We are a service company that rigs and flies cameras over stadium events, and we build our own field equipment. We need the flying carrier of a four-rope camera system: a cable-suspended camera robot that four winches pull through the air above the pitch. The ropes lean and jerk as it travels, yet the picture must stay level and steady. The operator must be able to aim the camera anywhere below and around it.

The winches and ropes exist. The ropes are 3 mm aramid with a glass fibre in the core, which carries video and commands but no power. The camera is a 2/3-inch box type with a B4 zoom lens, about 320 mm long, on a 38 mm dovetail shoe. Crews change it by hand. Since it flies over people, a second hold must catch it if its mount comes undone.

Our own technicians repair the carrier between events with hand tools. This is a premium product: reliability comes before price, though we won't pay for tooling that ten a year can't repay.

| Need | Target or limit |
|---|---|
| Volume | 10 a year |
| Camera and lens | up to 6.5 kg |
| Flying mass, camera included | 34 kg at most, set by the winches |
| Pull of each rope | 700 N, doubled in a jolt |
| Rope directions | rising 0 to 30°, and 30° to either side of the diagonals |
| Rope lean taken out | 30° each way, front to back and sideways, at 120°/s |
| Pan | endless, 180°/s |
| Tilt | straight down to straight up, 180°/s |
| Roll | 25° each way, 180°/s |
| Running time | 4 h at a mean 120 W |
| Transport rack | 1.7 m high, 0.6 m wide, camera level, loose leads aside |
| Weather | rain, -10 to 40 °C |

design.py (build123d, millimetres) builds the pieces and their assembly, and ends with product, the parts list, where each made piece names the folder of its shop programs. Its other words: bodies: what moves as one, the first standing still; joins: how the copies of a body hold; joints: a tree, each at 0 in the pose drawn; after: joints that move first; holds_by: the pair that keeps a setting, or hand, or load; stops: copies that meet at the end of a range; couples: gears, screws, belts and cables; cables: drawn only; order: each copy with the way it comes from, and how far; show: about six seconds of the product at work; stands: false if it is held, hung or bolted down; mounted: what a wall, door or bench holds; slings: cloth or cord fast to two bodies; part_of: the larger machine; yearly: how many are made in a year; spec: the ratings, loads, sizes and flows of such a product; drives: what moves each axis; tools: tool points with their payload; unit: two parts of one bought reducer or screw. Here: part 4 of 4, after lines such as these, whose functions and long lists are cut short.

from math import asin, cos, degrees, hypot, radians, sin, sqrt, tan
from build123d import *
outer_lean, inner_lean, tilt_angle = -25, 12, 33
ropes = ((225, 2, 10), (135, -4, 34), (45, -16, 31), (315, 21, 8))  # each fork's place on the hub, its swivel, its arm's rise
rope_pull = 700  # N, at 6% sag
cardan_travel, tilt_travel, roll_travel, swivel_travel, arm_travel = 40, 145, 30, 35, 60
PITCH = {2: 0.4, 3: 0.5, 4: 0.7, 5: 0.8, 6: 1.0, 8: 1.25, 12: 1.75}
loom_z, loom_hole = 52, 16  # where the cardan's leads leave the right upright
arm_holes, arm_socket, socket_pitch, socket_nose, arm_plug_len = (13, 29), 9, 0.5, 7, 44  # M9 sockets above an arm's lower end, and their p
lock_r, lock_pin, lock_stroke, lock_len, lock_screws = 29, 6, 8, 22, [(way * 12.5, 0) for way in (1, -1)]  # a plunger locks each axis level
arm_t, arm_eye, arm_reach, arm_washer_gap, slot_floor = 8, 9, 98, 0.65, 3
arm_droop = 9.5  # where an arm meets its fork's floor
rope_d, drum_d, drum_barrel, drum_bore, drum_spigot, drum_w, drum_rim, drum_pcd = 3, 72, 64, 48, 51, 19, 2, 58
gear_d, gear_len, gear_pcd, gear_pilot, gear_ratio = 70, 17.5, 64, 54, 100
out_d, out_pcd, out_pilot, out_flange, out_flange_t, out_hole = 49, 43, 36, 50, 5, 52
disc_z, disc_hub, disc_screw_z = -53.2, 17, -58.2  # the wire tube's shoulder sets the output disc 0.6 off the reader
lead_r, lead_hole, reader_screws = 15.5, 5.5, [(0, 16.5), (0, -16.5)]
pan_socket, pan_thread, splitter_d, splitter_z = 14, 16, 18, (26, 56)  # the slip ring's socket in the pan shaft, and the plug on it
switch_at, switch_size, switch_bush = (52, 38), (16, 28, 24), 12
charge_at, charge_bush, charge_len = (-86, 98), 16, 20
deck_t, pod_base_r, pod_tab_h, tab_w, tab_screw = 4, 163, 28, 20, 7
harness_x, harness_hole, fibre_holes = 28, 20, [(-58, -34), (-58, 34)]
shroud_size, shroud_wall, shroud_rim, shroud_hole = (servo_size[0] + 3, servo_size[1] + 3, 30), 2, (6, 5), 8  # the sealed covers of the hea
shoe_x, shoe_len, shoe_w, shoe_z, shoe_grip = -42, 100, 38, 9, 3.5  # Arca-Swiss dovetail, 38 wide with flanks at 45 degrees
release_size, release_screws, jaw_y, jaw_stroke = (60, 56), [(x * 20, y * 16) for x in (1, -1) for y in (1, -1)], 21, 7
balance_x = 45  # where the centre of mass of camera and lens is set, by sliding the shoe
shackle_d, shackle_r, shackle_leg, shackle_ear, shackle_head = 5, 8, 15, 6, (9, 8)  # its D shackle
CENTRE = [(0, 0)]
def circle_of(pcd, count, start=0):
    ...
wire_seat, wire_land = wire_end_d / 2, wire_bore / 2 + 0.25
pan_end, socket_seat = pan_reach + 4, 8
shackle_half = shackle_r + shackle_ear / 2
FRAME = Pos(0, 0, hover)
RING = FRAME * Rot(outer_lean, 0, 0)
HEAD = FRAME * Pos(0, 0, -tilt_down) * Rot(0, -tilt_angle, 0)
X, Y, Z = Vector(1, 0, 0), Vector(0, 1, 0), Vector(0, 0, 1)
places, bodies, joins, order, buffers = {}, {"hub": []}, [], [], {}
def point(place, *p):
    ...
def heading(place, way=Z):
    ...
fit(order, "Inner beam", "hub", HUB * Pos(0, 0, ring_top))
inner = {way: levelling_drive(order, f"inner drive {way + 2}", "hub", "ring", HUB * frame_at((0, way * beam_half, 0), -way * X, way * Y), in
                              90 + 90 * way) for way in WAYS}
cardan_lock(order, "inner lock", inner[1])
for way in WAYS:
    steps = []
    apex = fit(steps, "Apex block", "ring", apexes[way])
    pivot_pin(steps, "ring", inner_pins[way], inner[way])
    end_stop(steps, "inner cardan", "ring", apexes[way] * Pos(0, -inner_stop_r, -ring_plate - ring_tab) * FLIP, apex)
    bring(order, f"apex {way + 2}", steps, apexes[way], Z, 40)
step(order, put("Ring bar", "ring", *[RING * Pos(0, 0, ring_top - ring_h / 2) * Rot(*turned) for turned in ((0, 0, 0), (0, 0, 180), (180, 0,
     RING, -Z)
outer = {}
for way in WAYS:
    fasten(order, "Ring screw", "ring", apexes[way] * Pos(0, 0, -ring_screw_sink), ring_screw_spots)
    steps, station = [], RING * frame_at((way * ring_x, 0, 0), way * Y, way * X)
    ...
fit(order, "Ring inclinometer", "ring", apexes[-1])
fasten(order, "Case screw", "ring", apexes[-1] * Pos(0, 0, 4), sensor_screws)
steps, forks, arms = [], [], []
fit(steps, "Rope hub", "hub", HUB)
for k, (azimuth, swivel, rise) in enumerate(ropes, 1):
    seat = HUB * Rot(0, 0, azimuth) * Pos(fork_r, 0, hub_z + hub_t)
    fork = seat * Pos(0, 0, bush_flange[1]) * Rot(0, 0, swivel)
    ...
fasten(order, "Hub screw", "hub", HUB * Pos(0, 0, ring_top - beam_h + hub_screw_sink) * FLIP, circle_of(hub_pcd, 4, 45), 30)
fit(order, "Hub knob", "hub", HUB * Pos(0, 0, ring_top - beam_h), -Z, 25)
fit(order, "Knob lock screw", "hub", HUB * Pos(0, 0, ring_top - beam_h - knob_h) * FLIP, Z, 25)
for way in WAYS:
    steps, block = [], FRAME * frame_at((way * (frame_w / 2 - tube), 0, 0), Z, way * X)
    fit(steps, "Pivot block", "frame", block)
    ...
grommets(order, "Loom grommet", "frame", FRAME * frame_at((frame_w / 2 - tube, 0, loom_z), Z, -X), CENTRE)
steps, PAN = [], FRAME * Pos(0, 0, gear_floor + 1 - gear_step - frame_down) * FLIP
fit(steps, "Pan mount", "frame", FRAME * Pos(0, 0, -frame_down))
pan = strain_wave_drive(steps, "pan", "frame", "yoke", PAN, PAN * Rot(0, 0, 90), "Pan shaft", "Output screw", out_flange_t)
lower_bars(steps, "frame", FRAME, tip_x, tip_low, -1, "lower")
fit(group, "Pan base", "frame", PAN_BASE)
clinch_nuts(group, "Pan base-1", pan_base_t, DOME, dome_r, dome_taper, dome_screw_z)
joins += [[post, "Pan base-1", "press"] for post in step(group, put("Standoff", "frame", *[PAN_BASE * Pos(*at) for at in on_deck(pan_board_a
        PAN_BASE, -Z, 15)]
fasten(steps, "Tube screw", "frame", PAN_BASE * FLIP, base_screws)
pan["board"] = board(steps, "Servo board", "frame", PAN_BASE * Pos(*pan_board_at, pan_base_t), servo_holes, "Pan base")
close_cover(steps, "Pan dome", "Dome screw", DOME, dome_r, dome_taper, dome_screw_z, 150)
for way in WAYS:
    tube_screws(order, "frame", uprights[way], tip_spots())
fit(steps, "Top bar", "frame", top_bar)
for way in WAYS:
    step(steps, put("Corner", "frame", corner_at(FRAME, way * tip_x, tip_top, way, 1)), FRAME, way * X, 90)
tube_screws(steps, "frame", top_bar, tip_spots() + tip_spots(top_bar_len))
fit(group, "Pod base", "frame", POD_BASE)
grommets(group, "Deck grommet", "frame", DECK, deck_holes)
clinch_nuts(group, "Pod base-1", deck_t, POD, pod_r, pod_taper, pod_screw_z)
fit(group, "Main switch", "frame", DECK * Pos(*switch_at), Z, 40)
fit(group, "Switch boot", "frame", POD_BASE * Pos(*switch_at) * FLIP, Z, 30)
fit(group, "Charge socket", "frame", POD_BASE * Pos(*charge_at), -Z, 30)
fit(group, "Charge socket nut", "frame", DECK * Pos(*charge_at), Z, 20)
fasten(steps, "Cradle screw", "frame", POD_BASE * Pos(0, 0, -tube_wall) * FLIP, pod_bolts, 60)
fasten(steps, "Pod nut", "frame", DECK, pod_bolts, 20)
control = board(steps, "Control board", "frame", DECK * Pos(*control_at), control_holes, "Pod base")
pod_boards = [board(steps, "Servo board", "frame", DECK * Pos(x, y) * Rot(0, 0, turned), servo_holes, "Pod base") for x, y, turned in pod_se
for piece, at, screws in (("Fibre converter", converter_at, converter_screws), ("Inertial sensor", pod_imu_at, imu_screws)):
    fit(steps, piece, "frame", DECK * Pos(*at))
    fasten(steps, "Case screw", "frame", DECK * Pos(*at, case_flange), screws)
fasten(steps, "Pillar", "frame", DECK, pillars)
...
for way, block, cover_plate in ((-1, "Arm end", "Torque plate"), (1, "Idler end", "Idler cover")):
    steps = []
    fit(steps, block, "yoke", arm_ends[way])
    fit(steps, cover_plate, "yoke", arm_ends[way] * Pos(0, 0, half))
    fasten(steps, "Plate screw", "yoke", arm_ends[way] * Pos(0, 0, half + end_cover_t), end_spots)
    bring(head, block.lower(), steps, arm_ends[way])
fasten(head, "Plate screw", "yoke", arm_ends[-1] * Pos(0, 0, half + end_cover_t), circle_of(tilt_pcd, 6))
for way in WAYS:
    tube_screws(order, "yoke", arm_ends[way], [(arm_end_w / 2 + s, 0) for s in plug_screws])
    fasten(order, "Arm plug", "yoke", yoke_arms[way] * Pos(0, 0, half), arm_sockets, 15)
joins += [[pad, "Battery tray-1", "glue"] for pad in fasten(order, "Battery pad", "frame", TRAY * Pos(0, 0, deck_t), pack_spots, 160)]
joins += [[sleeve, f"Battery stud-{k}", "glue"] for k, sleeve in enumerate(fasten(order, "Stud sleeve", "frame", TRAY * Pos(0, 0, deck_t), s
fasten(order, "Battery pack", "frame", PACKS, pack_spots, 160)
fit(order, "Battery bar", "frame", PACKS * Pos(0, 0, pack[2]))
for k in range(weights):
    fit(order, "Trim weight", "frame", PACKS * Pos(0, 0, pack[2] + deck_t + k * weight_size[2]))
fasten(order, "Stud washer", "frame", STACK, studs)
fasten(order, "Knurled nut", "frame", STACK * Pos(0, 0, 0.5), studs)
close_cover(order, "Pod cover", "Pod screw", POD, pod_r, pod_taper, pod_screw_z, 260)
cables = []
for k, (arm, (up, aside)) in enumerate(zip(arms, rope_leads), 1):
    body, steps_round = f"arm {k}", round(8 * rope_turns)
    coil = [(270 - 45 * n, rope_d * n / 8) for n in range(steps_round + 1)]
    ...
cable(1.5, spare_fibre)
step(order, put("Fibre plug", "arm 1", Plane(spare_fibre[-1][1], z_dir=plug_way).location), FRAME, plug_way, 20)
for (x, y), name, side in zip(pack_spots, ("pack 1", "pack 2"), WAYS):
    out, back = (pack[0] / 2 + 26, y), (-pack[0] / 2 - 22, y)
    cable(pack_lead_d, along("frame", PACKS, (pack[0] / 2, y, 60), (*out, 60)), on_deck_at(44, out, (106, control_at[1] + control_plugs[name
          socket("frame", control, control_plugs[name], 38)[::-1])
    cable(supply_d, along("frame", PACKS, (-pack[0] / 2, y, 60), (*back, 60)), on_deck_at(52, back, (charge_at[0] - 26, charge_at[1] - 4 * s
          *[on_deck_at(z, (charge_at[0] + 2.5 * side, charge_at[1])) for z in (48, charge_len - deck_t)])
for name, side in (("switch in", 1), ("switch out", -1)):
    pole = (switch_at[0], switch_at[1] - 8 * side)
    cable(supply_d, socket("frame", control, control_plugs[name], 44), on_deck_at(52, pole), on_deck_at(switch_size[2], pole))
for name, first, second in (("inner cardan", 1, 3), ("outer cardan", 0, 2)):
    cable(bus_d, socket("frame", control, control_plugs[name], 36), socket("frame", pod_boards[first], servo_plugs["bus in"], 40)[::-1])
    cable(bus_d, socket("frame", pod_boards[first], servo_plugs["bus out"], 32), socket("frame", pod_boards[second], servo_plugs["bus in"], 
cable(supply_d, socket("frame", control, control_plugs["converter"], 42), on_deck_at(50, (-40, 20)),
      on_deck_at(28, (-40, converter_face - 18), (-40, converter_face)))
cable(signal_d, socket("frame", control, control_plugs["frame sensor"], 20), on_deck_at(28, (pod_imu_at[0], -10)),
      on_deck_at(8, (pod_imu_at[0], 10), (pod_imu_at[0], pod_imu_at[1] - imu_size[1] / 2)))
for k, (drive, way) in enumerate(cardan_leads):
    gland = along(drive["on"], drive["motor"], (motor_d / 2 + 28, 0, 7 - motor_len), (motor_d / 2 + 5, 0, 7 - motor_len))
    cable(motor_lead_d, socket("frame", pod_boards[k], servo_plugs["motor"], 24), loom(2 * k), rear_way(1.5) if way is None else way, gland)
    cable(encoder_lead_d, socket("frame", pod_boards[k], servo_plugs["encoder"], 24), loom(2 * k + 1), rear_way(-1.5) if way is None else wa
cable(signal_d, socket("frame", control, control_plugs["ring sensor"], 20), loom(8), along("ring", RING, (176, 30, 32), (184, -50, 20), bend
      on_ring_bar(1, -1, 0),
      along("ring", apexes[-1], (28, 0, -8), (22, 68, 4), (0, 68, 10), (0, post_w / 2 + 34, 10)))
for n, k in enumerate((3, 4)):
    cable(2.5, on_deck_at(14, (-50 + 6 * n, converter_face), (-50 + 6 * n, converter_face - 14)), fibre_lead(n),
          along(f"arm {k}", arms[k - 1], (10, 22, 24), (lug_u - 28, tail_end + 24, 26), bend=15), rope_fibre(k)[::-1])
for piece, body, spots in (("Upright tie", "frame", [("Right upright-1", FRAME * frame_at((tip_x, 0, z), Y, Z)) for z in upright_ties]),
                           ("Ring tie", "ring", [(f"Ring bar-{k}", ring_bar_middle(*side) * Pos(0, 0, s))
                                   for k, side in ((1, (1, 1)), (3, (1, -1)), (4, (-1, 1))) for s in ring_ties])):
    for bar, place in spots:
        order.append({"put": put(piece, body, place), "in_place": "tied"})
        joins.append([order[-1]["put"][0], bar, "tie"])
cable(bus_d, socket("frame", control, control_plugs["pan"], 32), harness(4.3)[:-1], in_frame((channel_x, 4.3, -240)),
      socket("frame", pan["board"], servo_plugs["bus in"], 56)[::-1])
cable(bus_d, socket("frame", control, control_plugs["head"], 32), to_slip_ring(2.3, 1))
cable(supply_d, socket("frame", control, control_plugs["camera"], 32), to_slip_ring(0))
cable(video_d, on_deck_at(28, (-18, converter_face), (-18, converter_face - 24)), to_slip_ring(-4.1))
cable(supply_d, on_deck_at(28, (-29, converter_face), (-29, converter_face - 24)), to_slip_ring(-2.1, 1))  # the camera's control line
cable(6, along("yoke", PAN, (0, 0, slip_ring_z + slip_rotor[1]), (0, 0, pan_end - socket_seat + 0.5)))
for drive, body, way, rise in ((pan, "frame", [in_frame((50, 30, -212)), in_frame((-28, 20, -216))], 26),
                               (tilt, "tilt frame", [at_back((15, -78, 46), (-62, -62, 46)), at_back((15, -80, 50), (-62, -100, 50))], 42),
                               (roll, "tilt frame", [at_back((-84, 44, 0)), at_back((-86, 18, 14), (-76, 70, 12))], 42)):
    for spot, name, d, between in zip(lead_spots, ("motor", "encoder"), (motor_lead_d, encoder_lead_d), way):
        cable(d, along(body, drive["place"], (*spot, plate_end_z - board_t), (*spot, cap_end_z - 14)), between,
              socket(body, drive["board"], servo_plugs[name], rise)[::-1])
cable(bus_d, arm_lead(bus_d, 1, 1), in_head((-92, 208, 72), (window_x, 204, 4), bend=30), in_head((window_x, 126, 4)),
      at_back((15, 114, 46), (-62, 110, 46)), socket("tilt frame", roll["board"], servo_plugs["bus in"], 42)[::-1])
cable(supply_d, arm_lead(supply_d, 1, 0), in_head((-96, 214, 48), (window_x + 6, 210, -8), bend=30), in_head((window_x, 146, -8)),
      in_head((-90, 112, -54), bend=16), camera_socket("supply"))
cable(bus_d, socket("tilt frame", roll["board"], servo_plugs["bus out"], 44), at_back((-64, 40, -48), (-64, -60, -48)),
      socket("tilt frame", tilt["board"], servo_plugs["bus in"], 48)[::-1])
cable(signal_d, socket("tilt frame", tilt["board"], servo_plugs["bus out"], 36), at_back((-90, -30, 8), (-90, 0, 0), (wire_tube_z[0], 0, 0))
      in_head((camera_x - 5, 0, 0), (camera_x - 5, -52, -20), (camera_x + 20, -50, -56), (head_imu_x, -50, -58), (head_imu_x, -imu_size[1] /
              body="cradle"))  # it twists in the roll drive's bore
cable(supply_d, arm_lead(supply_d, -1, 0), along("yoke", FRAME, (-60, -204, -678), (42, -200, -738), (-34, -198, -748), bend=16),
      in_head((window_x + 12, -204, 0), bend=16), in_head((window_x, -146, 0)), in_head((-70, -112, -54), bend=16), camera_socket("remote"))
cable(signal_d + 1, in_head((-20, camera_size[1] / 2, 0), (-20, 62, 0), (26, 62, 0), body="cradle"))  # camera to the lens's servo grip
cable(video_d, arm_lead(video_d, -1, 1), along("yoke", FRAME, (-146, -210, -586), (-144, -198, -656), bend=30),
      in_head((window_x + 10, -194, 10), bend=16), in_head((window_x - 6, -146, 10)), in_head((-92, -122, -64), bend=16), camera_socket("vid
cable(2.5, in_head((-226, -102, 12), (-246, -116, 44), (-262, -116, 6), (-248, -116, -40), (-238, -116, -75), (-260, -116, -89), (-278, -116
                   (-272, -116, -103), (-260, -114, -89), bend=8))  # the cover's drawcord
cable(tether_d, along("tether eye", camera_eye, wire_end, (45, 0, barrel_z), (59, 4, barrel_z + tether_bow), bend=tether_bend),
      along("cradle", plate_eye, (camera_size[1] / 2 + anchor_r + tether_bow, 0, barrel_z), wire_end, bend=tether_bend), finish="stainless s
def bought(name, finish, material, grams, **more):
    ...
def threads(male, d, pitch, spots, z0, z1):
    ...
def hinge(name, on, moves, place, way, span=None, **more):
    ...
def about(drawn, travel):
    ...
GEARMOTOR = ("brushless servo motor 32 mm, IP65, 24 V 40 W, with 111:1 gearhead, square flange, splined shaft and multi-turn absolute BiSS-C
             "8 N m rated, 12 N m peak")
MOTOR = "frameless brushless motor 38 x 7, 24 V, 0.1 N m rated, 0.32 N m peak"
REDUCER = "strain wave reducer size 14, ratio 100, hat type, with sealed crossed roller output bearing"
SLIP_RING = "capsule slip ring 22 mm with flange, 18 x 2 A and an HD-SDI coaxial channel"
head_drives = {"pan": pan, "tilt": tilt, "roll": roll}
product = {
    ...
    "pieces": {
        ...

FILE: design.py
        "Cover seal": bought("EPDM sponge cord ring, 3 mm", "black rubber", "foam", 1),
        "Thrust washer": bought("thrust washer 8 x 18 x 2.5", "stainless steel", "stainless steel 304", 4),
        **{f"{name} grommet": bought(f"rubber grommet for a {hole} mm hole", "black rubber", "rubber EPDM", grams)
           for name, hole, grams in (("Deck", harness_hole, 2), ("Loom", loom_hole, 1), ("Cap", lead_hole, 0.1))},
        "Cover grommet": bought(f"membrane grommet for an {shroud_hole} mm hole, leads of 2 to 5 mm", "black rubber", "rubber EPDM", 0.3),
        "Cover sleeve": bought("round spacer 4.2 x 6 x 3", "stainless steel", "stainless steel 304", 0.3),
        "Battery pad": bought("self-adhesive rubber pad, 2 mm", "black rubber", "rubber EPDM", 30),
        "Lens pad": bought("self-adhesive rubber strip 10 x 2", "black rubber", "rubber EPDM", 1),
        **{f"{name} tie": bought("weatherproof cable tie, 4.8 mm", "black plastic", "PA6", 1, flexible=True) for name in ("Upright", "Ring")},
        "Main switch": bought("sealed toggle switch, 20 A at 30 V DC, M12 bushing", "black plastic", "PA6", 30,
                              threads=threads(True, switch_bush, 0.75, CENTRE, -1, -deck_t - 7)),
        "Switch boot": bought("toggle boot with its M12 nut", "black rubber", "brass C360", 6, threads=threads(False, switch_bush, 0.75, CENTRE, 0, 7.5)),
        "Charge socket": bought("sealed four-pole panel socket with cap, 10 A, M16", "black plastic", "PA6", 14,
                                threads=threads(True, charge_bush, 1, CENTRE, 1, charge_len)),
        "Charge socket nut": bought("panel nut M16 x 1", "nickel", "brass C360", 4, threads=threads(False, charge_bush, 1, CENTRE, 0, 4)),
        "Stud sleeve": bought("insulating tube 6 x 10", "black plastic", "PVC", 7),
        "Thermal pad": bought("soft self-adhesive thermal gap pad, 6.5 mm, 6 W/mK", "light grey plastic", "silicone", 9),
        "Board spacer": bought("round spacer 3.2 x 6 x 6", "aluminium", "aluminium 6061-T6", 0.3),
        "Preload spring": bought("wave spring washer for a 24 mm bearing, 1.5 free", "steel", "spring steel", 0.3, flexible=True),
        "Idler circlip": bought("circlip DIN 471 17 x 1, stainless", "stainless steel", "stainless spring steel", 0.8, flexible=True),
        "Gearmotor": bought(GEARMOTOR, "#2a2a2d paint", "steel", 390),
        "Gearmotor shaft": bought(GEARMOTOR, "steel", "steel", 20),
        "Output bearing": bought(REDUCER, "steel", "steel", 180),
        "Flexspline": bought(REDUCER, "steel", "steel", 35),
        "Circular spline": bought(REDUCER, "steel", "steel", 85, threads=threads(False, 3, 0.5, circle_of(out_pcd, 8), 0, -9)),
        "Wave generator": bought(REDUCER, "steel", "steel", 30),
        "Motor stator": bought(MOTOR, "copper", "steel", 42),
        "Motor rotor": bought(MOTOR, "steel", "steel", 12),
        "Encoder reader": bought("dual absolute magnetic encoder, 19 bit, BiSS-C: reader", "green", "FR4", 5),
        "Motor encoder disc": bought("magnetic encoder ring 19.5 x 14", "dark grey plastic", "steel", 2.5),
        "Output encoder disc": bought("magnetic encoder ring 22 x 10 on a set-screw hub", "dark grey plastic", "steel", 10, threads=[
            {"male": False, "d": 3, "pitch": PITCH[3], "from": [disc_hub / 2, 0, disc_screw_z], "to": [wire_seat, 0, disc_screw_z]}]),
        "Slip ring stator": bought(SLIP_RING, "aluminium", "aluminium 6061-T6", 60),
        "Slip ring rotor": bought(SLIP_RING, "stainless steel", "stainless steel 304", 10),
        "Pan socket": bought("keyed socket M16 with crimp contacts, 10 poles of 7 A and one coaxial", "nickel", "brass C360", 14,
                             threads=threads(True, pan_thread, 0.75, CENTRE, pan_end + 4, splitter_z[0] + 6)),
        "Lead splitter": bought("keyed screw-lock plug M16 with a moulded back, 1 to 4 leads", "black plastic", "PA6", 14,
                                threads=threads(False, pan_thread, 0.75, CENTRE, splitter_z[0], splitter_z[0] + 6)),
        "Arm socket": bought("keyed panel socket M9, IP67, with crimp contacts: 4 poles of 7 A, or coaxial", "nickel", "brass C360", 5,
                             threads=threads(True, arm_socket, socket_pitch, CENTRE, 0, -10) + threads(False, socket_nose, socket_pitch, CENTRE, 1.5, -5)),
        "Arm plug": bought("keyed screw-lock cable plug with boot, IP67: 4 poles of 7 A, or coaxial", "black plastic", "brass C360", 11,
                           threads=threads(True, socket_nose, socket_pitch, CENTRE, 1.5, -4)),
        "Ring inclinometer": bought("two-axis CAN inclinometer with M12 plug, 12 V 1 W", "#3a3a3d paint", "aluminium 6061-T6", 70),
        "Inertial sensor": bought("inertial measurement unit with CAN, 9 to 36 V, 1 W", "dark grey paint", "aluminium 6061-T6", 22),
        "Fibre converter": bought("fibre converter for video, CAN, RS-422 and a run contact, 12 V 10 W", "dark grey paint", "aluminium 6061-T6", 450),
        "Fibre plug": bought("ST fibre plug with boot", "black plastic", "PA6", 4),
        "Battery pack": bought("lithium-ion battery pack 25.2 V 20 Ah with protection board, thermistor and charge lead", "dark grey plastic", "ABS", 2900),
        "Camera": bought("2/3-inch box camera on a quick-release shoe, with B4 zoom lens, 12 V 30 W", "black paint", "aluminium 6061-T6", 4600, prop=True),
        "Tether eye": bought("swaged eye for M6 on a 4 mm 7 x 19 stainless safety wire, rated for 10 kg", "stainless steel", "stainless steel 316", 15),
        "Shackle": bought("D shackle 5 mm, 10 kN breaking load: bow", "stainless steel", "stainless steel 316", 12,
                          threads=threads(False, shackle_d, PITCH[shackle_d], CENTRE, shackle_ear - shackle_half, -shackle_half)),
        "Shackle pin": bought("D shackle 5 mm, 10 kN breaking load: screw pin", "stainless steel", "stainless steel 316", 7,
                              threads=threads(True, shackle_d, PITCH[shackle_d], CENTRE, shackle_ear + 2 - shackle_half, -shackle_half)),
        "Seam tape": bought("sew-on hook-and-loop tape, 20 mm", "black plastic", "fabric", 3),
        "Hood band": bought("elastic webbing, 14 mm", "#e2b80f plastic", "fabric", 4),
    },
    "bodies": bodies,
    "joins": joins,
    "joints": [
        hinge("inner cardan", "hub", "ring", RING, -Y, about(inner_lean, cardan_travel), after={"rope arm 1": 20, "rope arm 4": 20}),
        hinge("outer cardan", "ring", "frame", FRAME, X, about(-outer_lean, cardan_travel)),
        hinge("pan", "frame", "yoke", PAN, -Z),
        hinge("tilt", "yoke", "tilt frame", HEAD, -Y, about(tilt_angle, tilt_travel)),
        hinge("roll", "tilt frame", "cradle", HEAD, X, about(0, roll_travel)),
        *[hinge(name + " rotor", drive["on"], name + " rotor", drive["place"], Z) for name, drive in head_drives.items()],
        # The locks go in before the camera or the packs come off, and for transport; a quarter turn of the knob holds a pin back
        # On the ropes the packs come off before the camera and go in after it: with packs and no camera the locked carrier is top-heavy
        *[{"name": f"{name} lock", "type": "slide", "on": drive["on"], "moves": f"{name} lock", "at": point(drive["station"], 0, lock_r, 0),
           "axis": heading(drive["station"]), "range": [0, lock_stroke], "after": {f"{name} cardan": level}, "holds_by": drive["lock"]}
          for name, drive, level in (("inner", inner[1], -inner_lean), ("outer", outer[-1], outer_lean))],
        {"name": "quick release", "type": "slide", "on": "cradle", "moves": "jaw", "at": point(RELEASE, 0, jaw_y, shoe_z / 2), "axis": heading(RELEASE, Y),
         "range": [0, jaw_stroke], "holds_by": release},
        hinge("tether eye", "cradle", "tether eye", camera_eye, Z, slack=True),  # loose on the shackle's pin
        # A fork follows its rope and has no stop; its range is what the rope asks over a playing field
        *[hinge(f"swivel {k}", "hub", f"fork {k}", fork, Z, about(rope[1], swivel_travel), holds_by="load")
          for k, (fork, rope) in enumerate(zip(forks, ropes), 1)],
        # An arm is held by its rope's pull; the wave washers only take up its play and damp it
        *[hinge(f"rope arm {k}", f"fork {k}", f"arm {k}", arm, Z, (-arm_droop - rope[2], arm_travel - rope[2]),
                holds_by=[f"Friction washer-{2 * k}", f"Rope arm-{k}"])
          for k, (arm, rope) in enumerate(zip(arms, ropes), 1)],
    ],
    "stops": [{"joint": f"rope arm {k}", "at": end - rope[2], "between": [f"Rope arm-{k}", f"Rope fork-{k}"]} for k, rope in enumerate(ropes, 1)
              for end in (-arm_droop, arm_travel)]
    + [{"joint": joint, "at": end, "between": [buffer, other]} for joint, span, pairs in (
        ("inner cardan", about(inner_lean, cardan_travel), [(buffers["inner cardan"][0], "Inner beam-1")] * 2),
        ("outer cardan", about(-outer_lean, cardan_travel), [(buffers["outer cardan"][0], "Pivot block-1")] * 2),
        ("tilt", about(tilt_angle, tilt_travel), [(buffers["tilt"][0], "Tilt hub-1")] * 2),
        ("roll", about(0, roll_travel), [(buffer, "Roll plate-1") for buffer in buffers["roll"]])) for end, (buffer, other) in zip(span, pairs)],
    "couples": [{"follows": name + " rotor", "drive": name, "ratio": way * (gear_ratio + 1), "between": drive["gear"], "unit": True}
                for (name, drive), way in zip(head_drives.items(), (-1, -1, 1))],
    "drives": [
        # Each cardan axis has a gearmotor of 8 N m, 12 at peak, at both its pivots; one is named, and the rating is their sum
        # In flight the frame stays upright. With the rated payload the clamps are slid down, and its weight then asks 14 N m at most at any lean
        {"joint": "inner cardan", "by": inner[1]["by"], "rated": 16, "peak": 24, "speed": 120},
        {"joint": "outer cardan", "by": outer[1]["by"], "rated": 16, "peak": 24, "speed": 120},
        # The head's peaks are its servo boards' current limits; motor and reducer would bear more
        *[{"joint": name, "by": drive["by"], "rated": 5.4, "peak": peak, "speed": 180} for (name, drive), peak in zip(head_drives.items(), (10, 8, 8))],
    ],
    "tools": [{"on": "Camera plate-1", "at": point(PLATE, balance_x, 0, 0), "payload_kg": 6.5}],
    # The cover is drawn round the tilt frame, and its band grips the lens hood; it folds as the camera rolls
    "slings": [[copy, "tilt frame", "cradle"] for copy in ("Rain cover top-1", "Rain cover bottom-1", "Hood band-1")],
    "cables": cables,
    "order": order,
    "show": [
        {"move": {"tilt": -55, "pan": -70, "outer cardan": -12}, "seconds": 1.5},
        {"move": {"pan": 120, "roll": 12, "inner cardan": -10}, "seconds": 2},
        {"move": {"pan": 360, "tilt": -110, "roll": -12, "outer cardan": 6, "inner cardan": 8}, "seconds": 2},
        {"move": {"tilt": 0, "roll": 0, "outer cardan": 0, "inner cardan": 0}, "seconds": 1.5},
    ],
    "stands": False,
    "mounted": ["Rope hub-1"],
    "part_of": "four-winch stadium camera system",
    "spec": {
        "grams": 31000,
        "volts": 25.2, "watts": 120, "run_hours": 4, "use": "outdoor", "celsius": [-10, 40],
        "loads": [{"on": f"Rope drum-{k}", "newtons": rope_pull, "way": heading(arm, X), "at": point(arm, arm_reach, rope_d / 2, 0)}
                  for k, arm in enumerate(arms, 1)]
        + [{"on": "Camera plate-1", "newtons": 128, "way": [0, 0, -1], "at": point(PLATE, balance_x, 0, 0)}],  # the payload in a 2 g jolt
    },
}
